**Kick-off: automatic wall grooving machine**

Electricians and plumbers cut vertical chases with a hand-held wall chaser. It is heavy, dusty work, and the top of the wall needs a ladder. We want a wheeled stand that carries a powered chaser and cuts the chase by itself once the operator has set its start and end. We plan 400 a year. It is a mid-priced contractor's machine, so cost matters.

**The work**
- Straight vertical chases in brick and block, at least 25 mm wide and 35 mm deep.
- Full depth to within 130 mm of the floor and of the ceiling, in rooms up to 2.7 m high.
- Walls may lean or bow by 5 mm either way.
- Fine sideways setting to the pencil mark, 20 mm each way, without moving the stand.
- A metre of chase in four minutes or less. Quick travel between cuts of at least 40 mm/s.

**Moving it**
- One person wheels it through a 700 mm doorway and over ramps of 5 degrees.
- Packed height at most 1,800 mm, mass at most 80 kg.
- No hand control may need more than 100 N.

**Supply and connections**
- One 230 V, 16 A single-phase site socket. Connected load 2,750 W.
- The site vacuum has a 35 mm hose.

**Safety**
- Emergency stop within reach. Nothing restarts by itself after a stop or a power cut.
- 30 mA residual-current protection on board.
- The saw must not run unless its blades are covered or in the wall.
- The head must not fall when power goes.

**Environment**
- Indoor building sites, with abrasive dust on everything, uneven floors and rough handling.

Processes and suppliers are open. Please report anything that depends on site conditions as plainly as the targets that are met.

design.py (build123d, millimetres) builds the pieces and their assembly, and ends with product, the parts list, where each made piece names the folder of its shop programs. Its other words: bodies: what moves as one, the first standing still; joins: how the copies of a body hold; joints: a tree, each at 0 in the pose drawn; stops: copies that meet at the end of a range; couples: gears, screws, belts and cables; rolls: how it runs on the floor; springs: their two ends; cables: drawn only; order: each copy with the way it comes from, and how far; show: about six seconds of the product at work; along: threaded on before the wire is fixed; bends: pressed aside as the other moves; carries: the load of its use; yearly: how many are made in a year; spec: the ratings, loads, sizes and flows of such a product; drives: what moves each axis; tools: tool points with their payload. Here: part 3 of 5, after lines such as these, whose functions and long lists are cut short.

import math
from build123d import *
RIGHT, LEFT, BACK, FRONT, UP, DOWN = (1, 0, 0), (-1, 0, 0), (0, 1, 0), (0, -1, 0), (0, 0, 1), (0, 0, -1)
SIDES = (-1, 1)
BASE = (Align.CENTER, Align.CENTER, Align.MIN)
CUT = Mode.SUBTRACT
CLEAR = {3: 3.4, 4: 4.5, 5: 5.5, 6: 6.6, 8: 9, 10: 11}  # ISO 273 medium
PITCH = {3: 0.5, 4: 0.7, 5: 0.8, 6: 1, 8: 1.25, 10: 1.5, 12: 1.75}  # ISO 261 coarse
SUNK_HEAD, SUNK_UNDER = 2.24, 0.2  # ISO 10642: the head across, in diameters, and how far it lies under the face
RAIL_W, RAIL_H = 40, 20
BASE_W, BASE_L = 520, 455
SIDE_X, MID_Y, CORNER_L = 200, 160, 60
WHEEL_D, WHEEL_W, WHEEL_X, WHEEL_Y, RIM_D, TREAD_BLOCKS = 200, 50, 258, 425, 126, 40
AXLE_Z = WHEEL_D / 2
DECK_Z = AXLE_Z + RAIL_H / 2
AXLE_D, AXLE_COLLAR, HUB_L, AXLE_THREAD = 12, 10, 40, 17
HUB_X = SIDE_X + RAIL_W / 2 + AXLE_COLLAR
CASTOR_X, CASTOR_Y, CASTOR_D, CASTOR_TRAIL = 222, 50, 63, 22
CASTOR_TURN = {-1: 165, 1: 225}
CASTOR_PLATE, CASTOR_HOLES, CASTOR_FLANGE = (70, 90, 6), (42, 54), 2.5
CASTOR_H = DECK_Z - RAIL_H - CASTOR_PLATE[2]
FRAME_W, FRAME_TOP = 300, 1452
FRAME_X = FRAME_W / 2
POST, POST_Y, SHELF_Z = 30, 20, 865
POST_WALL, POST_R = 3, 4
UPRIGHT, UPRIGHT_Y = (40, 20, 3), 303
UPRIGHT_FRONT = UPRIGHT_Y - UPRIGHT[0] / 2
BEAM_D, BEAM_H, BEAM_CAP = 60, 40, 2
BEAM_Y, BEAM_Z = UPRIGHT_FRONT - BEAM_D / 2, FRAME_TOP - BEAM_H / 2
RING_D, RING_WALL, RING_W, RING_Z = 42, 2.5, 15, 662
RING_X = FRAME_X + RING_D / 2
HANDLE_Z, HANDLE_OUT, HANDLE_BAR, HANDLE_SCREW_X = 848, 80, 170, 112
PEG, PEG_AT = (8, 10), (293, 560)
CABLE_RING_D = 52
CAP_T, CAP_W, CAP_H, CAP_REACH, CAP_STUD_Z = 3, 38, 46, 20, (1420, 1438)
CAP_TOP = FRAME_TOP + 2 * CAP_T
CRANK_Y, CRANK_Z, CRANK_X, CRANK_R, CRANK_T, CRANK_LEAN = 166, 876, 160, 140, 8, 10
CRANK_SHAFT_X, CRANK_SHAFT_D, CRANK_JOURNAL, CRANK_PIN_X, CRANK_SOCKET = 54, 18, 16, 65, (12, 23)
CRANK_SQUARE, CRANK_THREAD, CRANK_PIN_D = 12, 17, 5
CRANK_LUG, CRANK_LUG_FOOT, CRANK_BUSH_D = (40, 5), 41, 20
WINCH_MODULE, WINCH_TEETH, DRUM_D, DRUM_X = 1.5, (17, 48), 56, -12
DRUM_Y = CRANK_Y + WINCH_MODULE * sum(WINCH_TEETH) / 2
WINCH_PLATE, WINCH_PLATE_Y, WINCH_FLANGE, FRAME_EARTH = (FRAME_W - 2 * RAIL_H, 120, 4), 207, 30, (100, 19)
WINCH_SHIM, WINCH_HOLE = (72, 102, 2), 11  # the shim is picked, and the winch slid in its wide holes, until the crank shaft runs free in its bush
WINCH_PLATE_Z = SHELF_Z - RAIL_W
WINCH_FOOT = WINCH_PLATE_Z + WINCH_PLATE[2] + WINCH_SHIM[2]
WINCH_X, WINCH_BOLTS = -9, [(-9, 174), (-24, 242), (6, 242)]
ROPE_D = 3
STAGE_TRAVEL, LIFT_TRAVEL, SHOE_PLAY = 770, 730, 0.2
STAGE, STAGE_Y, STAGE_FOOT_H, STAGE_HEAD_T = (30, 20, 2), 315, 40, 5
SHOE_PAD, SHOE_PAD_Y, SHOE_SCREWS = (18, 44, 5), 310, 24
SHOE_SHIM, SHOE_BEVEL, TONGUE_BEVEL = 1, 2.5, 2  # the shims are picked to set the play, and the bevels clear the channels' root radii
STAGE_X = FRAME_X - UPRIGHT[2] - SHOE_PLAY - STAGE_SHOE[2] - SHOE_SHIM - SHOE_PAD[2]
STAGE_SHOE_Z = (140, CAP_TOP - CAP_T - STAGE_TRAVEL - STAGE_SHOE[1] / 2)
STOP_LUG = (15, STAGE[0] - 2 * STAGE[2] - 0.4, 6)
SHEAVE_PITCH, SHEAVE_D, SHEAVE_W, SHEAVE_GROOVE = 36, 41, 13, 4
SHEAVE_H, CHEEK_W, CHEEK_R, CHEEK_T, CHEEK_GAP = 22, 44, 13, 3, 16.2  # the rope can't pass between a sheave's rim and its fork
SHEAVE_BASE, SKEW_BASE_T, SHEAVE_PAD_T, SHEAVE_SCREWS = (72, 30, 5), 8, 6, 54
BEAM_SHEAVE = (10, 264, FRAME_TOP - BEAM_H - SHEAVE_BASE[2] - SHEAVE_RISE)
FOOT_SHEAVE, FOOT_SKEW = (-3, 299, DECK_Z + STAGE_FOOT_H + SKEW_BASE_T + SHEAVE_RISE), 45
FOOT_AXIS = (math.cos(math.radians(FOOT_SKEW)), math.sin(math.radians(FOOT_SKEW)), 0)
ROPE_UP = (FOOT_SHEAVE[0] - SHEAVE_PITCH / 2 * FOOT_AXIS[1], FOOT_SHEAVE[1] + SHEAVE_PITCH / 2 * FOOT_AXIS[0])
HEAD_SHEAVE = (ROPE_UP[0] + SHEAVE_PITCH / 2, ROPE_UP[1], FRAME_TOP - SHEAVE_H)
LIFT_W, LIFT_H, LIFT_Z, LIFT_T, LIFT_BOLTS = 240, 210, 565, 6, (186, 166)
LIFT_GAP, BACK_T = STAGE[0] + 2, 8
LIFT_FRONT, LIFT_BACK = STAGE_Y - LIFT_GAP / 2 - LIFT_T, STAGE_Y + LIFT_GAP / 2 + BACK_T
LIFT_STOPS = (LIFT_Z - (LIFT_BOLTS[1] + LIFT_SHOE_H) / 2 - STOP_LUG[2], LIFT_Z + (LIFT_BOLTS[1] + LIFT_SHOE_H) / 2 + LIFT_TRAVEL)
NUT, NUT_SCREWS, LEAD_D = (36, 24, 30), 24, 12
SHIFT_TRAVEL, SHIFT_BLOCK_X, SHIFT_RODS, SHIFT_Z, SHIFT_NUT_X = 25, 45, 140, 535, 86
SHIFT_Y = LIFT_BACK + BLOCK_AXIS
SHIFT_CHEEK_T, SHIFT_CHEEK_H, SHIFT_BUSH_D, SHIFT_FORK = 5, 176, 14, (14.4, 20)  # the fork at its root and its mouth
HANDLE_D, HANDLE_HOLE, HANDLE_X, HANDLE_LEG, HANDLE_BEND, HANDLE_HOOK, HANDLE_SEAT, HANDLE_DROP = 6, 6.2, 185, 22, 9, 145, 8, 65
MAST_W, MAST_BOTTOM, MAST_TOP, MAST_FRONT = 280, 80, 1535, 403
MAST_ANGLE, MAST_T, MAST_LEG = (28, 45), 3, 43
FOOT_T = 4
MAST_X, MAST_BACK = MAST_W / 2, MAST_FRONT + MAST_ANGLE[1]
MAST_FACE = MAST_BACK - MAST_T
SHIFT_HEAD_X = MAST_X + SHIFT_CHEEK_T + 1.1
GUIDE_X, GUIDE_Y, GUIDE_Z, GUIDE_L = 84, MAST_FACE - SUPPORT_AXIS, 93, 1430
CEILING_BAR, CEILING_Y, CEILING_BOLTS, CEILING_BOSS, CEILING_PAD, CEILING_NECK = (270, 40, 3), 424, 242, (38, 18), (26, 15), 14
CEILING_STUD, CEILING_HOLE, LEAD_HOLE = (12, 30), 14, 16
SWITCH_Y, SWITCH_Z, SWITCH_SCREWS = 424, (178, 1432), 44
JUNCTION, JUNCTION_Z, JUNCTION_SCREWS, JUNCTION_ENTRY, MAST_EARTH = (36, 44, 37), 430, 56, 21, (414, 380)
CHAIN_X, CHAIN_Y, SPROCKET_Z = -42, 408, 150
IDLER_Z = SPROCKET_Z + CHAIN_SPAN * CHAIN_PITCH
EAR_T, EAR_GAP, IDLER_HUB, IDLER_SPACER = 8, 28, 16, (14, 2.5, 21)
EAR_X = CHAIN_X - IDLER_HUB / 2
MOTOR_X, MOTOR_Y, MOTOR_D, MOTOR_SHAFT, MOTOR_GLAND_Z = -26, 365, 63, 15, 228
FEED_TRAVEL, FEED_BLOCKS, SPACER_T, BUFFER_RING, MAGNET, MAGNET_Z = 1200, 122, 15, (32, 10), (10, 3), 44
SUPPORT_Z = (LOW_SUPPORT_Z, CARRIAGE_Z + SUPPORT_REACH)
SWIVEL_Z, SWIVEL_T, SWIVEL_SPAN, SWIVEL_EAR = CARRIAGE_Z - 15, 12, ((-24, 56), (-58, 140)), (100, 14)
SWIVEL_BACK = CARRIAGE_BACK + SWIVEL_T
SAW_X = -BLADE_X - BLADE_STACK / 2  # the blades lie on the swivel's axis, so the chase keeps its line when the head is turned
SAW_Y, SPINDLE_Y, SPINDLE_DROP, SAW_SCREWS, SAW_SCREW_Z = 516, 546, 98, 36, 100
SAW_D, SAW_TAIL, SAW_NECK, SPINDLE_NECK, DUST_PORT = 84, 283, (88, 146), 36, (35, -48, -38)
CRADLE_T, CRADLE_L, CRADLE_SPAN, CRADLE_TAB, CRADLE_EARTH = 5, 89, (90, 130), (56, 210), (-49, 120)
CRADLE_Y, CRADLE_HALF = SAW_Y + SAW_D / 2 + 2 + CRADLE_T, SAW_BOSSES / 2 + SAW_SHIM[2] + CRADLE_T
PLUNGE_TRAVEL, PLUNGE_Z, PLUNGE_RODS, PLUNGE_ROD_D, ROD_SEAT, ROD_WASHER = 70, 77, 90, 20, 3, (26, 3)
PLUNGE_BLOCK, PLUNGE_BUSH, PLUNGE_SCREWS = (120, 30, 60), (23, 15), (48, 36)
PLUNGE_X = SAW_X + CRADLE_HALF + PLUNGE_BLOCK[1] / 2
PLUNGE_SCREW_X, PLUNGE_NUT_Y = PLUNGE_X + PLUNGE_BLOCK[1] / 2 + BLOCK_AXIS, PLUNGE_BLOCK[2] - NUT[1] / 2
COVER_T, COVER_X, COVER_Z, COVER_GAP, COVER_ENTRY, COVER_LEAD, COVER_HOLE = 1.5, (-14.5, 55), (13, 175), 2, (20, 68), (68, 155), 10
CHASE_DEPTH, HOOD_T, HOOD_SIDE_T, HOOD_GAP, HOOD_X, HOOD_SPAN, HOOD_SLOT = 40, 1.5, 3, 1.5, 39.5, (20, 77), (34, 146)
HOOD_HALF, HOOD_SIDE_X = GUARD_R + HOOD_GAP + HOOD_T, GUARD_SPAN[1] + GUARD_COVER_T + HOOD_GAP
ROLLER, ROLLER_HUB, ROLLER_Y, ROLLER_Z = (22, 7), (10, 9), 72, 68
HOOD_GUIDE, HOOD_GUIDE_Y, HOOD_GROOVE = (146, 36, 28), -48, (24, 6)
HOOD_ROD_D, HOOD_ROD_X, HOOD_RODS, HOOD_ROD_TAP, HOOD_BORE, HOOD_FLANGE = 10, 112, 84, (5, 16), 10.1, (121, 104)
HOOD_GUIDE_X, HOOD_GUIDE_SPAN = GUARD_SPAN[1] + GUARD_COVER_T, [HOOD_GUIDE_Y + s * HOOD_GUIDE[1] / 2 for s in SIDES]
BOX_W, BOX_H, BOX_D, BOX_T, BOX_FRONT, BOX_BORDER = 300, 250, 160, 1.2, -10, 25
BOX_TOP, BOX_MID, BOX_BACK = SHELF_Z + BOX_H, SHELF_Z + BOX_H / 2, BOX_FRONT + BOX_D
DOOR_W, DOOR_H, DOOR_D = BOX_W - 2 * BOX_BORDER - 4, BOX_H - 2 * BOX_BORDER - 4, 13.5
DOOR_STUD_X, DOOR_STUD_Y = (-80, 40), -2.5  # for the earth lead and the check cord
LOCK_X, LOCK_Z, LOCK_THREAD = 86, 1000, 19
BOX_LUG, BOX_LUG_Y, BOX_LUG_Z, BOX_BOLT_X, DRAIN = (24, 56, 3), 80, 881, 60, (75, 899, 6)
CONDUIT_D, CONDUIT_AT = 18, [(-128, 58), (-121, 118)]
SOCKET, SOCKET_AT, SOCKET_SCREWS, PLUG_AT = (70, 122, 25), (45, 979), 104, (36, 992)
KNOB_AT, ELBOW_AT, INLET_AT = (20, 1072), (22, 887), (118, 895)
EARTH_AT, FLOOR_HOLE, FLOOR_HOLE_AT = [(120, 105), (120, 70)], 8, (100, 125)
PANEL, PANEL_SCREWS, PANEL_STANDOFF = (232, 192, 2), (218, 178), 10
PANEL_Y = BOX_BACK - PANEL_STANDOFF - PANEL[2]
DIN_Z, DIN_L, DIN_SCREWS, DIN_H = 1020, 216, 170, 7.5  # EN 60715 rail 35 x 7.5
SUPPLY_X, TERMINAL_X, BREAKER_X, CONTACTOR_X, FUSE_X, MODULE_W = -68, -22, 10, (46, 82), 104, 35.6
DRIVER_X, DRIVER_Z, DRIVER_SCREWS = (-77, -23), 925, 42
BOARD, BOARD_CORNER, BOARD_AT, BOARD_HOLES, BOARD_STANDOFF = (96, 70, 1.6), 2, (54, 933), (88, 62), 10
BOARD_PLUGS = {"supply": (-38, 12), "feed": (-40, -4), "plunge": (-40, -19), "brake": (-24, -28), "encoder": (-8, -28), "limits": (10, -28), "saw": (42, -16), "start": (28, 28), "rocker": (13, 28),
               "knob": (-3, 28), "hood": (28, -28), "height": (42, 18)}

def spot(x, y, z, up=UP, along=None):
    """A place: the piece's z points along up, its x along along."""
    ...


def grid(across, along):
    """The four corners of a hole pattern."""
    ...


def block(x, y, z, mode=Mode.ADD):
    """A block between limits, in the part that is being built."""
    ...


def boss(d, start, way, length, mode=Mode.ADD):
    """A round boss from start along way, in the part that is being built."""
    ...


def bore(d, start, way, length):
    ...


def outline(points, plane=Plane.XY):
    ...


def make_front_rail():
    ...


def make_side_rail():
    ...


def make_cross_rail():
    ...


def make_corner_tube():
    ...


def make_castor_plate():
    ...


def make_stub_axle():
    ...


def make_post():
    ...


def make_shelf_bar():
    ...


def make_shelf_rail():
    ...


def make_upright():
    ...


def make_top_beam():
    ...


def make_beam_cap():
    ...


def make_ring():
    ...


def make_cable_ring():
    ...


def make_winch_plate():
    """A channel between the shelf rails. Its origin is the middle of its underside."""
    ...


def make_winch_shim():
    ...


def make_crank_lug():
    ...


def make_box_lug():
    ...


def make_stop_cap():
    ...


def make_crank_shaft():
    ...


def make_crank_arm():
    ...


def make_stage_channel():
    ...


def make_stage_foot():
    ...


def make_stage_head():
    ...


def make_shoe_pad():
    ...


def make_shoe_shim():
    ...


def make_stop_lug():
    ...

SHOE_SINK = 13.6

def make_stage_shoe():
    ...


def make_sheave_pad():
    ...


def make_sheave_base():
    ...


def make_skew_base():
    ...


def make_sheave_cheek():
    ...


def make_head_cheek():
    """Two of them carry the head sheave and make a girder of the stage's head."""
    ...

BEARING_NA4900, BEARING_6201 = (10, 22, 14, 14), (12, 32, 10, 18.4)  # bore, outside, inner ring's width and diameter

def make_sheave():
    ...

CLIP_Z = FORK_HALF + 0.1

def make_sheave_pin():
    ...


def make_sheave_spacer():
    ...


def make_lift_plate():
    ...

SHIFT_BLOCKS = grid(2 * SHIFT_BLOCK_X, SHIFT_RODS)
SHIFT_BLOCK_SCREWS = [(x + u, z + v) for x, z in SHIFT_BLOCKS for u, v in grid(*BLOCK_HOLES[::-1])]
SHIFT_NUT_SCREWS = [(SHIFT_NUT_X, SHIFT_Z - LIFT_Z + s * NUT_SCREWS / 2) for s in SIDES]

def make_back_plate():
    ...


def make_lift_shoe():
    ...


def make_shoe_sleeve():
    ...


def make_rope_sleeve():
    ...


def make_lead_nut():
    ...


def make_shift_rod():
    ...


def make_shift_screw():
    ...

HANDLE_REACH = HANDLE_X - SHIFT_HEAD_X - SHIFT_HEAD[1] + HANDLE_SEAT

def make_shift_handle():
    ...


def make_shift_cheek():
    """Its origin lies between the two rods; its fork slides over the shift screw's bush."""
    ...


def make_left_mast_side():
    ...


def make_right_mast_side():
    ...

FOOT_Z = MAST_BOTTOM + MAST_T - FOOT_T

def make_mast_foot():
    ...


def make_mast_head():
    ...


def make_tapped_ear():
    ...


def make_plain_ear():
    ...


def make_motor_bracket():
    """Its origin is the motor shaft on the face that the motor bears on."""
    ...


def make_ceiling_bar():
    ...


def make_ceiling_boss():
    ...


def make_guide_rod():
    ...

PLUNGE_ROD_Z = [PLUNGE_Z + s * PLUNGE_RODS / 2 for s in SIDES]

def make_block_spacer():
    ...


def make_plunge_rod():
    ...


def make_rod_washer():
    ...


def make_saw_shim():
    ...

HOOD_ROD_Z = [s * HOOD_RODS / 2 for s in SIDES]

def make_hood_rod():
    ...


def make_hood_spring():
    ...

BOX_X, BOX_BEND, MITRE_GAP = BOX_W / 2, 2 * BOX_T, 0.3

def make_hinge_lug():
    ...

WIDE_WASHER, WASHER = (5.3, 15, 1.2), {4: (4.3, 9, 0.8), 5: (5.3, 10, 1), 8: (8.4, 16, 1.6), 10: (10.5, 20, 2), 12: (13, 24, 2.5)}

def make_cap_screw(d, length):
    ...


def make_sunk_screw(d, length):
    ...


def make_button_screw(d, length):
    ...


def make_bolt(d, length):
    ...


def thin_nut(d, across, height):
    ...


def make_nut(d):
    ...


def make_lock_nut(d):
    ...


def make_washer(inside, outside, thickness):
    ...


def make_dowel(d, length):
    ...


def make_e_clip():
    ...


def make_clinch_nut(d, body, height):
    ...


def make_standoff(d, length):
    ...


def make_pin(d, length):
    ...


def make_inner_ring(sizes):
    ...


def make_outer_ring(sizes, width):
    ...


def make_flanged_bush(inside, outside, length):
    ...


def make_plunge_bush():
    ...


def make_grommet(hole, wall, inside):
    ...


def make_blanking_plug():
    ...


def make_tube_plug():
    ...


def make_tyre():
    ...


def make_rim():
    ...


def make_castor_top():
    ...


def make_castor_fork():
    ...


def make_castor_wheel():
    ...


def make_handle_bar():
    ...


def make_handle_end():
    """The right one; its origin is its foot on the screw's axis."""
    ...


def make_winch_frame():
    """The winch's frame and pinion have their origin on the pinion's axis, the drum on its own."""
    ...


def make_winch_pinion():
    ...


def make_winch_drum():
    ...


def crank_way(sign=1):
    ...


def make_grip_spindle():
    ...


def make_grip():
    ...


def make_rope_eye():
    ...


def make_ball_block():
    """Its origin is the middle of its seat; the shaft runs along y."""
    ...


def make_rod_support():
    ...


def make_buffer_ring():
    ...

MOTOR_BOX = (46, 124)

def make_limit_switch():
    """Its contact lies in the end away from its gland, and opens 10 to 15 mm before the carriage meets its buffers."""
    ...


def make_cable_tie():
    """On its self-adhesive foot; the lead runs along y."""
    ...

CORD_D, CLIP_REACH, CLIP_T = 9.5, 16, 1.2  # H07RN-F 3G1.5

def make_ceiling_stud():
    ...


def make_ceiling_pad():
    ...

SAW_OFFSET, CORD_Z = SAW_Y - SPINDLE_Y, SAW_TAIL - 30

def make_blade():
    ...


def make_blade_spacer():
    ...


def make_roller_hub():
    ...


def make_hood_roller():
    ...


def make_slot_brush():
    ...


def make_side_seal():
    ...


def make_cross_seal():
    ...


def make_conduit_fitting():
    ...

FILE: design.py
PLUG_PINS = [(-9.5, -3), (9.5, -3), (0, 4)]


def make_saw_plug():
    with BuildPart() as plug:
        with BuildSketch():
            RectangleRounded(32, 19, 7)
        extrude(amount=28, taper=4)
        boss(CORD_D + 3, (0, 0, 28), UP, 12)
        for u, w in PLUG_PINS:
            boss(4.8, (u, w, 0), DOWN, 17)
    return plug.part


def make_din_rail():
    with BuildPart() as rail:
        half = [(13.5, 0), (13.5, DIN_H - 1), (17.5, DIN_H - 1), (17.5, DIN_H), (12.5, DIN_H), (12.5, 1)]
        extrude(outline(half + [(-y, z) for y, z in half[::-1]], Plane.YZ), DIN_L / 2, both=True)
        for s in SIDES:
            bore(CLEAR[4], (s * DIN_SCREWS / 2, 0, 0), UP, 1)
    return rail.part


def din_device(width, steps, screws):
    """A device on the rail; steps are half heights and depths from the mounting plate, screws the places of its terminals."""
    half = [(16.9, DIN_H), (16.9, 5.5), (18, 3), (steps[0][0], 3)]
    for (high, deep), (following, _) in zip(steps, [*steps[1:], (0, 0)]):
        half += [(high, deep)] + [(following, deep)] * bool(following)
    with BuildPart() as device:
        extrude(outline(half + [(-y, z) for y, z in half[::-1]], Plane.YZ), width / 2, both=True)
        block((-width, width), (-17.5, 17.5), (DIN_H - 1, DIN_H), CUT)
        for x, y in screws:
            bore(5, (x, y, steps[0][1]), DOWN, 5)
    return device.part


def make_power_supply():
    return din_device(63, [(62.5, 116)], [(x, y) for x in (-12, 0, 12) for y in (-55, 55)])


def make_terminal_strip():
    return din_device(25, [(25, 36), (10, 46)], [(x, y) for x in (-9, -3, 3, 9) for y in (-18, 18)])


def make_breaker():
    return din_device(MODULE_W, [(42.5, 52), (22.5, 74), (5, 84)], grid(18, 64))


def make_contactor():
    return din_device(MODULE_W, [(42.5, 48), (22.5, 66)], grid(18, 64))


def make_control_fuse():
    return din_device(8, [(30, 38), (14, 56)], [(0, y) for y in (-22, 22)])


def make_motor_driver():
    with BuildPart() as driver:
        Box(48, DRIVER_SCREWS + 10, 3, align=BASE)
        Box(48, 32, 22, align=BASE)
        with Locations((0, 0, 22)):
            with GridLocations(7, 0, 7, 1):
                Box(2, 32, 12, align=BASE)
        for s in SIDES:
            bore(CLEAR[4], (0, s * DRIVER_SCREWS / 2, 0), UP, 3)
    return driver.part


# ---------------------------------------------------------------- places

SHEAVE_AT = [spot(*BEAM_SHEAVE, BACK, LEFT), spot(*FOOT_SHEAVE, FOOT_AXIS, (-FOOT_AXIS[1], FOOT_AXIS[0], 0)), spot(*HEAD_SHEAVE, BACK, LEFT)]
CHEEK_AT = [place * Pos(0, 0, s * (CHEEK_GAP + CHEEK_T) / 2) * Rot(0, 0, turn) for place, turn in zip(SHEAVE_AT, (180, 0, 180)) for s in SIDES]
CASTOR_AT = [Pos(s * CASTOR_X, CASTOR_Y, 0) * Rot(0, 0, CASTOR_TURN[s]) for s in SIDES]
CASTOR_WHEEL = spot(CASTOR_TRAIL, 0, CASTOR_D / 2, BACK)
GRIP_AT = Vector(CRANK_X, CRANK_Y, CRANK_Z) + Vector(crank_way()) * CRANK_R
SUPPORT_AT = [spot(s * GUIDE_X, MAST_FACE, z, FRONT, (-s, 0, 0)) for z in SUPPORT_Z for s in SIDES]
SWIVEL_AT, SAW_AT = Pos(0, SWIVEL_BACK, SWIVEL_Z), Pos(SAW_X, SPINDLE_Y, SWIVEL_Z - SPINDLE_DROP)
PLUNGE_AT = SWIVEL_AT * spot(PLUNGE_X, 0, PLUNGE_Z, BACK, UP)
PLUNGE_ROD_AT = [SWIVEL_AT * spot(PLUNGE_X, 0, z, BACK) for z in PLUNGE_ROD_Z]
PLUNGE_NUT_AT = PLUNGE_AT * spot(0, PLUNGE_BLOCK[1] / 2, PLUNGE_NUT_Y, BACK, RIGHT)
ENTRY_AT, LEAD_AT = SWIVEL_AT * Pos(*COVER_ENTRY, COVER_Z[1]), SWIVEL_AT * spot(COVER_X[1], *COVER_LEAD, LEFT)
ROLLER_AT = [SAW_AT * spot(HOOD_SIDE_X + HOOD_SIDE_T, ROLLER_Y, s * ROLLER_Z, RIGHT) for s in SIDES]
HOOD_TAIL_AT = [SAW_AT * spot(HOOD_ROD_X, HOOD_GUIDE_SPAN[0], z, FRONT) for z in HOOD_ROD_Z]
WALL_SWITCH_X = HOOD_GUIDE_X + HOOD_GROOVE[1]
JUNCTION_AT = Pos(-MAST_X - JUNCTION_ENTRY, SWITCH_Y, JUNCTION_Z + JUNCTION[1] / 2)
CORD_CLIP_AT = spot(-FRAME_X - BOX_LUG[2], BOX_LUG_Y, BOX_LUG_Z, LEFT, BACK)
HANDLE_WAY = (0, -math.cos(math.radians(HANDLE_DROP)), -math.sin(math.radians(HANDLE_DROP)))
LOCK_AT = spot(LOCK_X, BOX_FRONT, LOCK_Z, FRONT, RIGHT)
CEILING_Z = MAST_TOP + CEILING_BAR[2] + CEILING_BOSS[1]
BOX_INSIDE, BOX_CEILING = BOX_X - BOX_T, BOX_TOP - BOX_T
BOARD_Y = PANEL_Y + PANEL[2] - BOARD_STANDOFF
SHIFT_STOP_X, STOP_NUT_L = NUT[1] / 2 + SHIFT_TRAVEL, 14.4
SHIFT_ROD_ENDS = [spot(t * (MAST_X + SHIFT_CHEEK_T), SHIFT_Y, LIFT_Z + s * SHIFT_RODS / 2, (t, 0, 0)) for t in SIDES for s in SIDES]
CABLE_RING = (-FRAME_X - CAP_T - CABLE_RING_D / 2, UPRIGHT_Y + 7, 1430)
CAP_STUD_AT = [spot(s * (FRAME_X - UPRIGHT[2]), UPRIGHT_Y, z, (s, 0, 0)) for s in SIDES for z in CAP_STUD_Z]
BOND_STUDS = [(spot(-MAST_X, *MAST_EARTH, RIGHT), MAST_T), *[(spot(x, DOOR_STUD_Y, BOX_MID - DOOR_H / 2), BOX_T) for x in DOOR_STUD_X]]  # each with the wall that it is pressed into
BOND_SCREWS = [
    spot(FRAME_EARTH[0], WINCH_PLATE_Y - WINCH_PLATE[1] / 2, WINCH_PLATE_Z + FRAME_EARTH[1], FRONT),
    spot(SAW_X - CRADLE_HALF, CRADLE_Y + CRADLE_EARTH[0], SAW_AT.position.Z + CRADLE_EARTH[1], LEFT),
]
BOND_SEATS = [place * Pos(0, 0, wall) for place, wall in BOND_STUDS]


def facing(x, y, z):
    """A flat piece that faces the operator and stands forward of y."""
    return spot(x, y, z, FRONT, RIGHT)


def left_wall(y, z, x=-BOX_X):
    return spot(x, y, z, LEFT, FRONT)


# ---------------------------------------------------------------- words for the product

COPIES = {
    2: "Side rail, Cross rail, Corner tube, Castor plate, Stub axle, Post, Shelf rail, Upright, Beam cap, Box lug, Stop cap, Tyre, Rim, Axle washer, Axle nut, Castor top, Castor fork, Castor wheel, "
       "Handle end, Handle screw, Stage channel, Head cheek, Beam screw, Foot screw, Lead nut, Shift nut screw, Shift rod, Shift cheek, Shift stop nut, Ceiling bolt, Ceiling nut, Guide rod, "
       "Limit switch, Cable tie, Junction screw, Block spacer, Magnet, Plunge rod, Rod screw, Rod washer, Rod bolt, Plunge nut screw, Saw shim, Guard screw, Hood rod, Hood washer, Hood spring, "
       "Hood roller, Roller hub, Roller screw, Slot brush, Hinge lug, Side seal, Cross seal, Blanking plug, Box side bolt, Box floor screw, Rail screw, Motor driver, Ring nut, Socket nut, "
       "Socket screw, Earth stud, Earth nut, Earth washer, Earth screw",
    3: "Winch bolt, Winch washer, Sheave, Sheave inner ring, Sheave outer ring, Sheave pin, Sheave clip, Lug stud, Lug nut",
    4: "Ring, Stop cap stud, Stop cap nut, Wheel inner ring, Wheel outer ring, Shoe pad, Shoe shim, Stop lug, Stage shoe, Sheave cheek, Lift shoe, Shoe sleeve, Lift bolt, Lift nut, Shift block, "
       "Shift rod screw, Shift rod washer, Rod support, Support clamp screw, Buffer ring, Feed motor screw, Feed motor washer, Limit switch screw, Feed block, Chain clamp screw, Plunge motor screw, "
       "Plunge bush, Plunge block screw, Saw screw, Blade spacer, Hood rod screw, Box nut, Panel standoff, Panel screw, Driver screw, Board standoff, Board screw, Conduit fitting",
    5: "Blade, Lug washer, Gland nut",
    6: "Tube plug, Sheave spacer, Panel nut",
    8: "Castor bolt, Shoe screw, Support stud, Support nut, Carriage screw",
    16: "Shift block screw, Feed block screw",
}
COUNT = {name: count for count, names in COPIES.items() for name in names.split(", ")}


def each(names):
    """The copies in a list such as "Post, Ring-2, Sheave cheek-3-4": all of a piece, one, or a run."""
    copies = []
    for word in names.split(", "):
        name, *numbers = word.split("-")
        first, last = (int(numbers[0]), int(numbers[-1])) if numbers else (1, COUNT.get(name, 1))
        copies += [f"{name}-{k}" for k in range(first, last + 1)]
    return copies


def joined(how, first, second):
    """Joins two lists in order; the shorter one's copies each take a run of the longer one's."""
    first, second = each(first), each(second)
    count = max(len(first), len(second))
    return [[first[k * len(first) // count], second[k * len(second) // count], how] for k in range(count)]


def made(names, material, finish, **more):
    return {name: {"folder": name.lower().replace(" ", "_"), "material": material, "finish": finish, **more} for name in names.split(", ")}


def standard(names, size, finish="zinc steel"):
    return {name: {"bought": size, "finish": finish} for name in names.split(", ")}


def unit(names, bought, material, finish, grams, *threads, **more):
    return {name: {"bought": bought, "material": material, "finish": finish, "grams": grams, **more, **({"threads": list(threads)} if threads else {})} for name in names.split(", ")}


def thread(male, d, start, way, length, pitch=None):
    return {"male": male, "d": d, "pitch": pitch or PITCH[d], "from": list(start), "to": list(Vector(start) + Vector(way) * length)}


def joint(name, kind, on, at, axis, **more):
    return {"name": name, "type": kind, "on": on, "moves": more.pop("moves", name), "at": list(at), "axis": list(axis), **more}


def put(names, way=None, travel=80, **more):
    step = {"put": [names] if names[0] == "@" else each(names), **more}
    return {**step, "from": list(way), "travel": travel} if way else step


def moved(names, *moves, **more):
    """A step whose way out has several straight moves, each a direction and a length."""
    return put(names, path=[list(Vector(way) * length) for way, length in moves], **more)


def group(name, *steps):
    return {"group": name, "steps": list(steps)}


def both_sides(name, travel=80):
    half = COUNT[name] // 2
    return [put(f"{name}-1-{half}", LEFT, travel), put(f"{name}-{half + 1}-{2 * half}", RIGHT, travel)]


def wheel_steps(k, out):
    inward = tuple(-c for c in out)
    rings = lambda n: f"Wheel inner ring-{n}, Wheel outer ring-{n}"
    return [group(f"wheel {k}", put(f"Tyre-{k}, Rim-{k}"), put(rings(2 * k - 1), inward, 40), put(rings(2 * k), out, 40)), put(f"@wheel {k}", out), put(f"Axle washer-{k}", out), put(f"Axle nut-{k}", out)]


def sheave_steps(k, opening):
    axis = tuple(SHEAVE_AT[k - 1].z_axis.direction)
    against = tuple(-c for c in axis)
    return [
        group(f"sheave {k}", put(f"Sheave-{k}"), put(f"Sheave inner ring-{k}, Sheave outer ring-{k}", axis, 30), put(f"Sheave spacer-{2 * k - 1}", against, 30), put(f"Sheave spacer-{2 * k}", axis, 30)),
        put(f"@sheave {k}", opening, 60), put(f"Sheave pin-{k}", against, 50), put(f"Sheave clip-{k}", tuple(-SHEAVE_AT[k - 1].x_axis.direction), 30),
    ]


def guide_steps(k, inward):
    return [
        group(f"guide {k}", put(f"Guide rod-{k}"), put(f"Feed block-{2 * k - 1}", DOWN, 800), put(f"Feed block-{2 * k}", UP, 750), put(f"Buffer ring-{k}", DOWN), put(f"Buffer ring-{k + 2}", UP),
              put(f"Rod support-{k}", DOWN), put(f"Rod support-{k + 2}", UP), put(f"Support clamp screw-{k}, Support clamp screw-{k + 2}", inward, 50)),
        put(f"@guide {k}", FRONT, 140), put(f"Support nut-{2 * k - 1}-{2 * k}, Support nut-{2 * k + 3}-{2 * k + 4}", FRONT, 140),
    ]


def cable(d, finish, *runs):
    """Each run is a body and points on it; the cable passes each point along the line between its neighbours."""
    points = [(body, Vector(p)) for body, *places in runs for p in places]
    ways = [(points[min(k + 1, len(points) - 1)][1] - points[max(k - 1, 0)][1]).normalized() for k in range(len(points))]
    return {"d": d, "finish": finish, "through": [[body, [round(c, 1) for c in p], [round(c, 3) for c in way]] for (body, p), way in zip(points, ways)]}


def wrap(centre, start, over):
    """The rope's half turn on a sheave: it meets it toward start and passes its side toward over."""
    turn = [Vector(centre) + (Vector(start) * math.cos(a) + Vector(over) * math.sin(a)) * SHEAVE_PITCH / 2 for a in (k * math.pi / 4 for k in range(5))]
    return [turn[0] - Vector(over) * 40, *turn, turn[-1] - Vector(over) * 40]


def clamp_of(x, side, half=42.5, y=112, out=12):
    """A lead's way into the terminal on top of (side 1) or under (side -1) a device on the rail."""
    return [(x, y, DIN_Z + side * (half + out)), (x, y, DIN_Z + side * half)]


def link(d, finish, start, end, *between):
    return cable(d, finish, ("frame", *start[::-1], *between, *end))


BLUE, GREY, ZINC, BLACK, RUBBER, BRIGHT, ALLOY = "#25378a paint", "#dcdcdc paint", "zinc steel", "black plastic", "black rubber", "polished steel", "aluminium"
C45, BRONZE, ACETAL, GALVANISED, STAINLESS = "steel C45", "phosphor bronze", "acetal (POM)", "galvanised steel DX51D", "stainless steel 304"
STEEL, STRONG_STEEL, SHEET, PLATE_ALLOY, BAR_ALLOY, SHAFTING, NYLON = "mild steel S235", "structural steel S355", "steel DC01", "aluminium 5052-H32", "aluminium 6061-T6", "hardened shaft steel", "PA6"

LIVE, NEUTRAL, EARTH, DIRECT, SIGNAL = "brown plastic", "blue plastic", "#9ac01e plastic", "red plastic", "grey plastic"
WINCH, WHEEL, CASTOR = "self-braking hand winch 250 kg, 2.8:1, with load-pressure brake", "wheel 200 x 50 with solid tyre", "swivel castor 63 with brake"
HANDLE, GRIP, IDLER, LOCK = "tubular machine handle 224", "revolving taper handle M8 x 105", "idler sprocket 06B-1, 14 teeth, with ball bearing", "cam lock 19 with two keys"
FEED_MOTOR, PLUNGE_MOTOR = "DC gear motor 24 V 120 W, 80:1, with power-off brake and Hall encoder", "worm gear motor 24 V 30 W, 160 rpm, with M12 lead screw and Hall encoder"
SAW, RUBBER_FOOT = "wall chaser with geared motor 230 V 2500 W, 6500 rpm, double insulated", "rubber foot 26 x 15 on an M12 stud"
STOP_BUTTON, START_BUTTON, ROCKER = "emergency stop button 22 mm, latching, 230 V 6 A", "palm start button 22 mm, two contacts, 230 V 6 A", "rocker switch 28 x 22, on-off-on"
NEEDLE_BEARING, HOOD_ROLLER = "sealed needle roller bearing NA4900-2RS, 10 x 22 x 14", "polyurethane-tyred ball bearing roller 5 x 22 x 7"
ROPE_R = (DRUM_D + ROPE_D) / 2
DRUM_TURN = math.degrees((STAGE_TRAVEL + LIFT_TRAVEL) / ROPE_R)
WINCH_RATIO = WINCH_TEETH[1] / WINCH_TEETH[0]
FOOT_ACROSS = (FOOT_AXIS[1], -FOOT_AXIS[0], 0)
MAINS_EARTH, BOND_EARTH = ([(x - 14, y, SHELF_Z + 6), (x - 4, y, SHELF_Z + 2.5)] for x, y in EARTH_AT)
DOOR_COPIES = "Door, Lock body, Lock ring, Lug stud-2-3, Lug washer-2-3, Lug nut-2-3"
OPEN_DOOR = {copy: [0, -90, 0] for copy in each(DOOR_COPIES + ", Lock plug")}  # the door is swung open for these steps, not pushed aside


def in_ring(across, down):
    x, y, z = CABLE_RING
    return [(x + across, y - 8, z - down), (x + across, y + RING_W + 8, z - down)]


def at_lug(place, way):
    """A lead's way from the side into the ring lug on a stud or under a screw."""
    return [place.position + Vector(way) * reach + place.z_axis.direction * lift for reach, lift in ((14, 4), (4, 1.5))]


def at_inlet(y, z):
    return [(18 - BOX_INSIDE, INLET_AT[0] + y, INLET_AT[1] + z), (14 - BOX_X, INLET_AT[0] + y, INLET_AT[1] + z)]


def at_socket(y):
    return [(12 - BOX_X, SOCKET_AT[0] + y, SOCKET_AT[1]), (-BOX_X, SOCKET_AT[0] + y, SOCKET_AT[1])]


def at_board(plug):
    x, z = BOARD_PLUGS[plug]
    return [(BOARD_AT[0] + x, BOARD_Y - 28, BOARD_AT[1] + z), (BOARD_AT[0] + x, BOARD_Y - BOARD[2], BOARD_AT[1] + z)]


def at_driver(k, x, side):
    return [(DRIVER_X[k] + x, PANEL_Y - 14, DRIVER_Z + side * 28), (DRIVER_X[k] + x, PANEL_Y - 14, DRIVER_Z + side * 16)]


def under_top(x, y, depth):
    return [(x, y, BOX_TOP - depth - 8), (x, y, BOX_TOP - depth)]


OUTER_CONDUIT = [
    ("frame", (*CONDUIT_AT[0], BOX_TOP), (-130, 62, 1140), (-150, 130, 1195), (-160, 190, 1275), (-169, 215, 1361), (-182, 255, 1420), *in_ring(-9.2, 0), (-180, 410, 1395), (-166, 468, 1280)),
    ("mast", (-162, 472, 900), (-160, 474, 530), (-156, 528, 455), (-152, 582, 530)),
    ("swivel", *[ENTRY_AT.position + step for step in ((-172, 44, -150), (-166, 26, 10), (-120, 10, 72), (-50, 2, 80), (-8, 0, 52), (0, 0, 20), (0, 0, 0))]),
]
INNER_CONDUIT = [
    ("frame", (*CONDUIT_AT[1], BOX_TOP), (-121, 120, 1138), (-131, 140, 1185), (-127, 170, 1274), (-142, 215, 1370), (-164, 262, 1422), *in_ring(9.2, 0), (-162, 395, 1400), (-156, 424, 1290)),
    ("mast", *[JUNCTION_AT.position + (0, 0, rise) for rise in (350, 50, 0)]),
]
FEED_CONDUIT = [
    ("frame", (-162, ELBOW_AT[0], ELBOW_AT[1] - 18), (-162, ELBOW_AT[0], 845), (-169, 30, 785), (-178, 45, 719), (-192, 55, 612), (-205, 70, 525), (-204, 110, 444), (-197, 170, 390), (-184, 250, 340)),
    ("mast", (-172, 345, 315), (-156, 368, 240), (-136, 368, 140), (-92, 360, 104), (-54, 352, 135), (-48, 356, 195), (-20, MOTOR_Y - 2, MOTOR_GLAND_Z), (MOTOR_X + MOTOR_BOX[0] + 9, MOTOR_Y - 2, MOTOR_GLAND_Z)),
]
SAW_CORD = [
    ("frame", (-215, *PLUG_AT), (-235, 38, 991), (-280, 50, 969), (-318, 50, 912), (-302, 50, 857), (-247, 50, 830), (-192, 60, 820), (-165, 88, 838),
     *[(CORD_CLIP_AT * Pos(CLIP_REACH, y, CORD_D / 2 + CLIP_T)).position for y in (10, -24)], (-160, 130, 952), (-160, 225, 985), (-157, 268, 1040),
     (-146, 272, 1112), (-159, 272, 1155), (-150, 272, 1202), (-127, 272, 1258), (-113, 272, 1325), (-126, 272, 1380), (-163, 276, 1405), *in_ring(0, 13.5), (-192, 400, 1380), (-182, 468, 1270)),
    ("mast", (-177, 472, 900), (-175, 474, 380), (-170, 530, 320), (-165, 570, 400)), ("cradle", SAW_AT.position + (-112, -10, CORD_Z - 70)),
]
CORD_ENTRY = [SAW_AT.position + (x, SAW_OFFSET, CORD_Z - sag) for x, sag in ((-88, 6), (-SAW_D / 2 - 20, 0))]
THROUGH_ELBOW = [(-100, 70, 885), (-125, *ELBOW_AT), (-155, *ELBOW_AT)]
TO_COVER = [("frame", (-60, 84, 892), (-112, 70, 930), (-124, 60, 1040), *under_top(*CONDUIT_AT[0], 12)), *OUTER_CONDUIT, ("swivel", ENTRY_AT.position + (0, 0, -12))]
TO_PLUNGE_MOTOR = [*TO_COVER, ("swivel", *[SWIVEL_AT.position + (PLUNGE_SCREW_X - side, y, PLUNGE_Z + 72) for side, y in ((4, 50), (0, 32.5))])]
TO_HOOD = [
    ("frame", *at_board("hood")[::-1], (10, 86, 896)), *TO_COVER,
    ("swivel", *[LEAD_AT.position + step for step in ((-18, 0, -2), (-6, 0, 0), (8, 0, 0), (24, 8, -30), (26, 45, -130))]), ("cradle", SAW_AT.position + (165, -20, 50)),
]
TO_JUNCTION = [("frame", (-30, 86, 915), (-106, 92, 935), (-118, 112, 1020), *under_top(*CONDUIT_AT[1], 12)), *INNER_CONDUIT, ("mast", JUNCTION_AT.position + (0, 0, -14))]


if __name__ == "__main__":
    side_rail, cross_rail, corner_tube, castor_plate, stub_axle = make_side_rail(), make_cross_rail(), make_corner_tube(), make_castor_plate(), make_stub_axle()
    post, shelf_rail, upright, beam_cap, ring, box_lug, stop_cap = make_post(), make_shelf_rail(), make_upright(), make_beam_cap(), make_ring(), make_box_lug(), make_stop_cap()
    tube_plug, tyre, rim, handle_end = make_tube_plug(), make_tyre(), make_rim(), make_handle_end()
    castor_top, castor_fork, castor_wheel = make_castor_top(), make_castor_fork(), make_castor_wheel()
    stage_channel, shoe_pad, stop_lug, stage_shoe, lift_shoe = make_stage_channel(), make_shoe_pad(), make_stop_lug(), make_stage_shoe(), make_lift_shoe()
    sheave_pad, sheave_cheek, sheave, sheave_pin, sheave_spacer, e_clip = make_sheave_pad(), make_sheave_cheek(), make_sheave(), make_sheave_pin(), make_sheave_spacer(), make_e_clip()
    wheel_inner, wheel_outer = make_inner_ring(BEARING_6201), make_outer_ring(BEARING_6201, BEARING_6201[2])
    sheave_inner, sheave_outer = make_inner_ring(BEARING_NA4900), make_outer_ring(BEARING_NA4900, SHEAVE_W)
    ball_block, rod_support, lead_nut, shoe_shim, shoe_sleeve = make_ball_block(), make_rod_support(), make_lead_nut(), make_shoe_shim(), make_shoe_sleeve()
    shift_rod, shift_cheek, guide_rod, plunge_rod, rod_washer, block_spacer = make_shift_rod(), make_shift_cheek(), make_guide_rod(), make_plunge_rod(), make_rod_washer(), make_block_spacer()
    buffer_ring, limit_switch, blade, blade_spacer = make_buffer_ring(), make_limit_switch(), make_blade(), make_blade_spacer()
    cable_tie, magnet, plunge_bush, hood_rod, hood_spring = make_cable_tie(), make_pin(*MAGNET), make_plunge_bush(), make_hood_rod(), make_hood_spring()
    hood_roller, roller_hub, slot_brush, hood_washer = make_hood_roller(), make_roller_hub(), make_slot_brush(), make_washer(*WIDE_WASHER)
    hinge_lug, button_nut, conduit_fitting, contactor, motor_driver = make_hinge_lug(), thin_nut(22, 27, 6), make_conduit_fitting(), make_contactor(), make_motor_driver()
    cap = {size: make_cap_screw(*size) for size in [(3, 8), (4, 8), (4, 12), (4, 16), (4, 20), (4, 40), (5, 14), (5, 20), (5, 40), (6, 12), (6, 16), (8, 20)]}
    bolt = {size: make_bolt(*size) for size in [(5, 8), (6, 10), (6, 30), (8, 16), (8, 45), (8, 60), (10, 20), (10, 60)]}
    sunk = {size: make_sunk_screw(*size) for size in [(4, 20), (5, 16), (5, 35), (6, 35), (10, 25)]}
    button = {size: make_button_screw(*size) for size in [(5, 12), (10, 20)]}
    nut, lock_nut, washer = {d: make_nut(d) for d in (4, 5)}, {d: make_lock_nut(d) for d in (5, 6, 8, 10, 12)}, {d: make_washer(*size) for d, size in WASHER.items()}
    stud = {size: make_pin(*size) for size in [(4, 10), (5, 12), (5, 20)]}
    axle_washer, head_cheek, saw_shim = make_washer(10.5, 18, 1.6), make_head_cheek(), make_saw_shim()
    side_seal, cross_seal, blanking_plug, clinch_4, clinch_6 = make_side_seal(), make_cross_seal(), make_blanking_plug(), make_clinch_nut(4, 7.9, 2), make_clinch_nut(6, 11, 4)
    panel_standoff, board_standoff, nut_16, nut_20 = make_standoff(4, PANEL_STANDOFF), make_standoff(3, BOARD_STANDOFF), thin_nut(16, 22, 5), thin_nut(20, 26, 5)

    assembly = Compound(children=[
        spot(-BASE_W / 2, RAIL_W / 2, AXLE_Z, RIGHT, BACK) * make_front_rail(),  # Front rail-1
        *[spot(s * SIDE_X, RAIL_W, AXLE_Z, BACK, RIGHT) * side_rail for s in SIDES],  # Side rail
        *[spot(RAIL_W / 2 - SIDE_X, y, AXLE_Z, RIGHT, BACK) * cross_rail for y in (MID_Y, UPRIGHT_Y)],  # Cross rail
        *[spot(s * (SIDE_X + RAIL_W), RAIL_W, AXLE_Z, BACK, RIGHT) * corner_tube for s in SIDES],  # Corner tube
        *[Pos(s * CASTOR_X, CASTOR_Y, CASTOR_H) * castor_plate for s in SIDES],  # Castor plate
        *[spot(s * (SIDE_X + RAIL_W / 2), WHEEL_Y, AXLE_Z, (s, 0, 0)) * stub_axle for s in SIDES],  # Stub axle
        *[Pos(s * (FRAME_X - POST / 2), POST_Y, DECK_Z) * post for s in SIDES],  # Post
        spot(POST - FRAME_X, POST_Y, SHELF_Z - POST / 2, RIGHT, BACK) * make_shelf_bar(),  # Shelf bar-1
        *[spot(s * (FRAME_X - RAIL_H / 2), POST_Y + POST / 2, SHELF_Z - RAIL_W / 2, BACK, RIGHT) * shelf_rail for s in SIDES],  # Shelf rail
        *[spot(s * FRAME_X, UPRIGHT_Y, DECK_Z, UP, (0, s, 0)) * upright for s in SIDES],  # Upright
        spot(BEAM_CAP - FRAME_X, BEAM_Y, BEAM_Z, RIGHT, BACK) * make_top_beam(),  # Top beam-1
        *[spot(s * (FRAME_X - BEAM_CAP), BEAM_Y, BEAM_Z, (s, 0, 0), (0, s, 0)) * beam_cap for s in SIDES],  # Beam cap
        *[spot(s * RING_X, y, RING_Z, BACK) * ring for y in (POST_Y - POST / 2 + POST_R, UPRIGHT_FRONT) for s in SIDES],  # Ring
        spot(*CABLE_RING, BACK) * make_cable_ring(),  # Cable ring-1
        spot(*CABLE_RING, BACK) * make_grommet(CABLE_RING_D - 2 * RING_WALL, RING_W, 41),  # Ring grommet-1
        spot(-FRAME_X, *PEG_AT, LEFT) * make_pin(*PEG),  # Peg-1
        Pos(0, WINCH_PLATE_Y, WINCH_PLATE_Z) * make_winch_plate(),  # Winch plate-1
        Pos(WINCH_X, WINCH_PLATE_Y, WINCH_FOOT - WINCH_SHIM[2]) * make_winch_shim(),  # Winch shim-1
        spot(FRAME_X, CRANK_Y, CRANK_Z, RIGHT, BACK) * make_crank_lug(),  # Crank lug-1
        *[spot(s * FRAME_X, BOX_LUG_Y, BOX_LUG_Z - (BOX_LUG[1] - BOX_LUG[0]) / 2, (s, 0, 0), (0, s, 0)) * box_lug for s in SIDES],  # Box lug
        Pos(*BEAM_SHEAVE[:2], FRAME_TOP - BEAM_H - SHEAVE_PAD_T) * sheave_pad,  # Beam pad-1
        *[spot(s * (FRAME_X + CAP_T), UPRIGHT_Y, CAP_TOP, UP, (s, 0, 0)) * stop_cap for s in SIDES],  # Stop cap
        *[place * stud[5, 12] for place in CAP_STUD_AT],  # Stop cap stud
        *[place * Pos(0, 0, UPRIGHT[2] + CAP_T) * nut[5] for place in CAP_STUD_AT],  # Stop cap nut
        *[spot(s * BASE_W / 2, RAIL_W / 2, AXLE_Z, (s, 0, 0), BACK) * tube_plug for s in SIDES],  # Tube plug
        *[spot(s * x, y, AXLE_Z, BACK, RIGHT) * tube_plug for x, y in ((SIDE_X, BASE_L), (SIDE_X + RAIL_W, RAIL_W + CORNER_L)) for s in SIDES],  # Tube plug
        *[spot(s * WHEEL_X, WHEEL_Y, AXLE_Z, (s, 0, 0), DOWN) * tyre for s in SIDES],  # Tyre
        *[spot(s * WHEEL_X, WHEEL_Y, AXLE_Z, (s, 0, 0), DOWN) * rim for s in SIDES],  # Rim
        *[spot(s * x, WHEEL_Y, AXLE_Z, (s, 0, 0)) * wheel_inner for s in SIDES for x in (HUB_X, HUB_X + HUB_L - BEARING_6201[2])],  # Wheel inner ring
        *[spot(s * x, WHEEL_Y, AXLE_Z, (s, 0, 0)) * wheel_outer for s in SIDES for x in (HUB_X, HUB_X + HUB_L - BEARING_6201[2])],  # Wheel outer ring
        *[spot(s * (HUB_X + HUB_L), WHEEL_Y, AXLE_Z, (s, 0, 0)) * axle_washer for s in SIDES],  # Axle washer
        *[spot(s * (HUB_X + HUB_L + 1.6), WHEEL_Y, AXLE_Z, (s, 0, 0)) * lock_nut[10] for s in SIDES],  # Axle nut
        *[Pos(s * CASTOR_X, CASTOR_Y, 0) * castor_top for s in SIDES],  # Castor top
        *[place * castor_fork for place in CASTOR_AT],  # Castor fork
        *[place * CASTOR_WHEEL * castor_wheel for place in CASTOR_AT],  # Castor wheel
        *[spot(s * CASTOR_X + u, CASTOR_Y + v, CASTOR_H - CASTOR_FLANGE, DOWN) * bolt[5, 8] for s in SIDES for u, v in grid(*CASTOR_HOLES)],  # Castor bolt
        Pos(0, POST_Y - POST / 2 - HANDLE_OUT + 10, HANDLE_Z) * make_handle_bar(),  # Handle bar-1
        *[spot(s * HANDLE_SCREW_X, POST_Y - POST / 2, HANDLE_Z, (0, 0, s), (s, 0, 0)) * handle_end for s in SIDES],  # Handle end
        *[spot(s * HANDLE_SCREW_X, POST_Y - POST / 2 + POST_WALL, HANDLE_Z, BACK) * cap[6, 16] for s in SIDES],  # Handle screw
        Pos(0, CRANK_Y, CRANK_Z) * make_winch_frame(),  # Winch frame-1
        Pos(0, CRANK_Y, CRANK_Z) * make_winch_pinion(),  # Winch pinion-1
        Pos(0, DRUM_Y, CRANK_Z) * make_winch_drum(),  # Winch drum-1
        *[spot(x, y, WINCH_PLATE_Z, DOWN) * washer[8] for x, y in WINCH_BOLTS],  # Winch washer
        *[spot(x, y, WINCH_PLATE_Z - WASHER[8][2], DOWN) * bolt[8, 16] for x, y in WINCH_BOLTS],  # Winch bolt
        spot(CRANK_SHAFT_X, CRANK_Y, CRANK_Z, RIGHT, crank_way()) * make_crank_shaft(),  # Crank shaft-1
        spot(CRANK_PIN_X, CRANK_Y, CRANK_Z, crank_way()) * Pos(0, 0, -CRANK_SHAFT_D / 2) * make_dowel(CRANK_PIN_D, CRANK_SHAFT_D),  # Crank pin-1
        spot(FRAME_X + CRANK_LUG[1], CRANK_Y, CRANK_Z, RIGHT) * make_flanged_bush(CRANK_JOURNAL, CRANK_BUSH_D, CRANK_LUG[1]),  # Crank bush-1
        spot(CRANK_X, CRANK_Y, CRANK_Z, RIGHT, crank_way()) * make_crank_arm(),  # Crank arm-1
        spot(CRANK_X + CRANK_T, CRANK_Y, CRANK_Z, RIGHT) * washer[10],  # Crank washer-1
        spot(CRANK_X + CRANK_T + WASHER[10][2], CRANK_Y, CRANK_Z, RIGHT) * lock_nut[10],  # Crank nut-1
        spot(*GRIP_AT, RIGHT) * Pos(0, 0, CRANK_T) * make_grip_spindle(),  # Grip spindle-1
        spot(*GRIP_AT, RIGHT) * Pos(0, 0, CRANK_T) * make_grip(),  # Grip-1
        *[spot(s * STAGE_X, STAGE_Y, DECK_Z, UP, (0, s, 0)) * stage_channel for s in SIDES],  # Stage channel
        spot(STAGE[1] - STAGE_X, STAGE_Y, DECK_Z + STAGE_FOOT_H / 2, RIGHT, BACK) * make_stage_foot(),  # Stage foot-1
        Pos(0, STAGE_Y, FRAME_TOP) * make_stage_head(),  # Stage head-1
        Pos(0, STAGE_Y, DECK_Z + STAGE_FOOT_H) * sheave_pad,  # Foot pad-1
        *[spot(s * STAGE_X, SHOE_PAD_Y, z, (s, 0, 0), BACK) * shoe_pad for s in SIDES for z in STAGE_SHOE_Z],  # Shoe pad
        *[Pos(s * (STAGE_X - STAGE[2] - STOP_LUG[0] / 2), STAGE_Y, z) * stop_lug for s in SIDES for z in LIFT_STOPS],  # Stop lug
        *[spot(s * (STAGE_X + SHOE_PAD[2]), SHOE_PAD_Y, z, (s, 0, 0), BACK) * shoe_shim for s in SIDES for z in STAGE_SHOE_Z],  # Shoe shim
        *[spot(s * (STAGE_X + SHOE_PAD[2] + SHOE_SHIM), UPRIGHT_Y, z, (s, 0, 0), BACK) * stage_shoe for s in SIDES for z in STAGE_SHOE_Z],  # Stage shoe
        *[spot(s * (FRAME_X - UPRIGHT[2] - SHOE_PLAY - (SHOE_SINK - 5 * SUNK_HEAD) / 2), SHOE_PAD_Y, z + t * SHOE_SCREWS / 2, (s, 0, 0)) * sunk[5, 16] for s in SIDES for z in STAGE_SHOE_Z for t in SIDES],  # Shoe screw
        Pos(*BEAM_SHEAVE[:2], BEAM_SHEAVE[2] + SHEAVE_H) * make_sheave_base(),  # Sheave base-1
        Pos(0, STAGE_Y, FOOT_SHEAVE[2] - SHEAVE_H - SKEW_BASE_T) * make_skew_base(),  # Skew base-1
        *[spot(BEAM_SHEAVE[0] + s * SHEAVE_SCREWS / 2, BEAM_SHEAVE[1], BEAM_SHEAVE[2] + SHEAVE_H, DOWN) * cap[6, 12] for s in SIDES],  # Beam screw
        *[Pos(s * SHEAVE_SCREWS / 2, STAGE_Y, FOOT_SHEAVE[2] - SHEAVE_H) * cap[6, 16] for s in SIDES],  # Foot screw
        *[place * sheave_cheek for place in CHEEK_AT[:4]],  # Sheave cheek
        *[place * head_cheek for place in CHEEK_AT[4:]],  # Head cheek
        *[place * sheave for place in SHEAVE_AT],  # Sheave
        *[place * Pos(0, 0, -BEARING_NA4900[2] / 2) * sheave_inner for place in SHEAVE_AT],  # Sheave inner ring
        *[place * Pos(0, 0, -SHEAVE_W / 2) * sheave_outer for place in SHEAVE_AT],  # Sheave outer ring
        *[place * spot(0, 0, s * BEARING_NA4900[2] / 2, (0, 0, s)) * sheave_spacer for place in SHEAVE_AT for s in SIDES],  # Sheave spacer
        *[place * sheave_pin for place in SHEAVE_AT],  # Sheave pin
        *[place * Pos(0, 0, CLIP_Z + 0.05) * e_clip for place in SHEAVE_AT],  # Sheave clip
        facing(0, LIFT_FRONT + LIFT_T, LIFT_Z) * make_lift_plate(),  # Lift plate-1
        facing(0, LIFT_BACK, LIFT_Z) * make_back_plate(),  # Back plate-1
        *[spot(x, STAGE_Y, LIFT_Z + z, (x, 0, 0), UP) * lift_shoe for x, z in grid(*LIFT_BOLTS)],  # Lift shoe
        *[spot(x, LIFT_FRONT + LIFT_T, LIFT_Z + z, BACK) * shoe_sleeve for x, z in grid(*LIFT_BOLTS)],  # Shoe sleeve
        *[facing(x, LIFT_FRONT, LIFT_Z + z) * bolt[8, 60] for x, z in grid(*LIFT_BOLTS)],  # Lift bolt
        *[spot(x, LIFT_BACK, LIFT_Z + z, BACK) * lock_nut[8] for x, z in grid(*LIFT_BOLTS)],  # Lift nut
        spot(0, LIFT_FRONT + LIFT_T, LIFT_Z, BACK) * make_rope_sleeve(),  # Rope sleeve-1
        Pos(0, ROPE_UP[1], LIFT_Z) * make_rope_eye(),  # Rope eye-1
        facing(0, LIFT_FRONT, LIFT_Z) * washer[10],  # Rope washer-1
        facing(0, LIFT_FRONT - WASHER[10][2], LIFT_Z) * bolt[10, 60],  # Rope bolt-1
        spot(0, LIFT_BACK, LIFT_Z, BACK) * lock_nut[10],  # Rope nut-1
        *[spot(x, LIFT_BACK, LIFT_Z + z, BACK, UP) * ball_block for x, z in SHIFT_BLOCKS],  # Shift block
        *[facing(x, LIFT_BACK - BACK_T, LIFT_Z + z) * cap[5, 20] for x, z in SHIFT_BLOCK_SCREWS],  # Shift block screw
        spot(SHIFT_NUT_X, LIFT_BACK, SHIFT_Z, BACK, UP) * lead_nut,  # Lead nut-1
        *[spot(x, LIFT_BACK + NUT[2], LIFT_Z + z, BACK) * cap[5, 40] for x, z in SHIFT_NUT_SCREWS],  # Shift nut screw
        *[spot(-MAST_X - SHIFT_CHEEK_T, SHIFT_Y, LIFT_Z + s * SHIFT_RODS / 2, RIGHT) * shift_rod for s in SIDES],  # Shift rod
        *[place * washer[10] for place in SHIFT_ROD_ENDS],  # Shift rod washer
        *[place * Pos(0, 0, WASHER[10][2]) * button[10, 20] for place in SHIFT_ROD_ENDS],  # Shift rod screw
        *[spot(x, SHIFT_Y, LIFT_Z, RIGHT, BACK) * shift_cheek for x in (-MAST_X - SHIFT_CHEEK_T, MAST_X)],  # Shift cheek
        spot(MAST_X + SHIFT_CHEEK_T, SHIFT_Y, SHIFT_Z, RIGHT) * make_flanged_bush(LEAD_D, SHIFT_BUSH_D, SHIFT_CHEEK_T),  # Shift bush-1
        spot(SHIFT_HEAD_X, SHIFT_Y, SHIFT_Z, LEFT) * make_shift_screw(),  # Shift screw-1
        spot(HANDLE_X - HANDLE_REACH, SHIFT_Y, SHIFT_Z, RIGHT, HANDLE_WAY) * make_shift_handle(),  # Shift handle-1
        spot(SHIFT_NUT_X + SHIFT_STOP_X + STOP_NUT_L, SHIFT_Y, SHIFT_Z, RIGHT) * washer[12],  # Shift washer-1
        *[spot(x, SHIFT_Y, SHIFT_Z, LEFT) * lock_nut[12] for x in (SHIFT_NUT_X + SHIFT_STOP_X + STOP_NUT_L, SHIFT_NUT_X - SHIFT_STOP_X)],  # Shift stop nut
        spot(-MAST_X, MAST_BACK, MAST_TOP - MAST_T, DOWN, RIGHT) * make_left_mast_side(),  # Left mast side-1
        spot(MAST_X, MAST_BACK, MAST_BOTTOM + MAST_T, UP, LEFT) * make_right_mast_side(),  # Right mast side-1
        Pos(0, MAST_FACE + FOOT_T, FOOT_Z) * make_mast_foot(),  # Mast foot-1
        spot(0, MAST_BACK, MAST_TOP, DOWN, LEFT) * make_mast_head(),  # Mast head-1
        spot(EAR_X - EAR_T, CHAIN_Y, IDLER_Z, RIGHT, BACK) * make_tapped_ear(),  # Tapped ear-1
        spot(EAR_X + EAR_GAP, CHAIN_Y, IDLER_Z, RIGHT, BACK) * make_plain_ear(),  # Plain ear-1
        spot(MAST_T - MAST_X, SWITCH_Y, JUNCTION_Z, LEFT) * make_grommet(LEAD_HOLE, MAST_T, 13),  # Mast grommet-1
        Pos(MOTOR_X, CHAIN_Y, SPROCKET_Z) * make_motor_bracket(),  # Motor bracket-1
        Pos(0, CEILING_Y, MAST_TOP) * make_ceiling_bar(),  # Ceiling bar-1
        Pos(0, CEILING_Y, MAST_TOP + CEILING_BAR[2]) * make_ceiling_boss(),  # Ceiling boss-1
        *[Pos(s * CEILING_BOLTS / 2, CEILING_Y, MAST_TOP + CEILING_BAR[2]) * bolt[6, 30] for s in SIDES],  # Ceiling bolt
        *[spot(s * CEILING_BOLTS / 2, CEILING_Y, MAST_TOP - MAST_T, DOWN) * lock_nut[6] for s in SIDES],  # Ceiling nut
        Pos(0, CEILING_Y, CEILING_Z + CEILING_NECK) * make_ceiling_stud(),  # Ceiling stud-1
        Pos(0, CEILING_Y, CEILING_Z + CEILING_NECK + 2) * make_ceiling_pad(),  # Ceiling pad-1
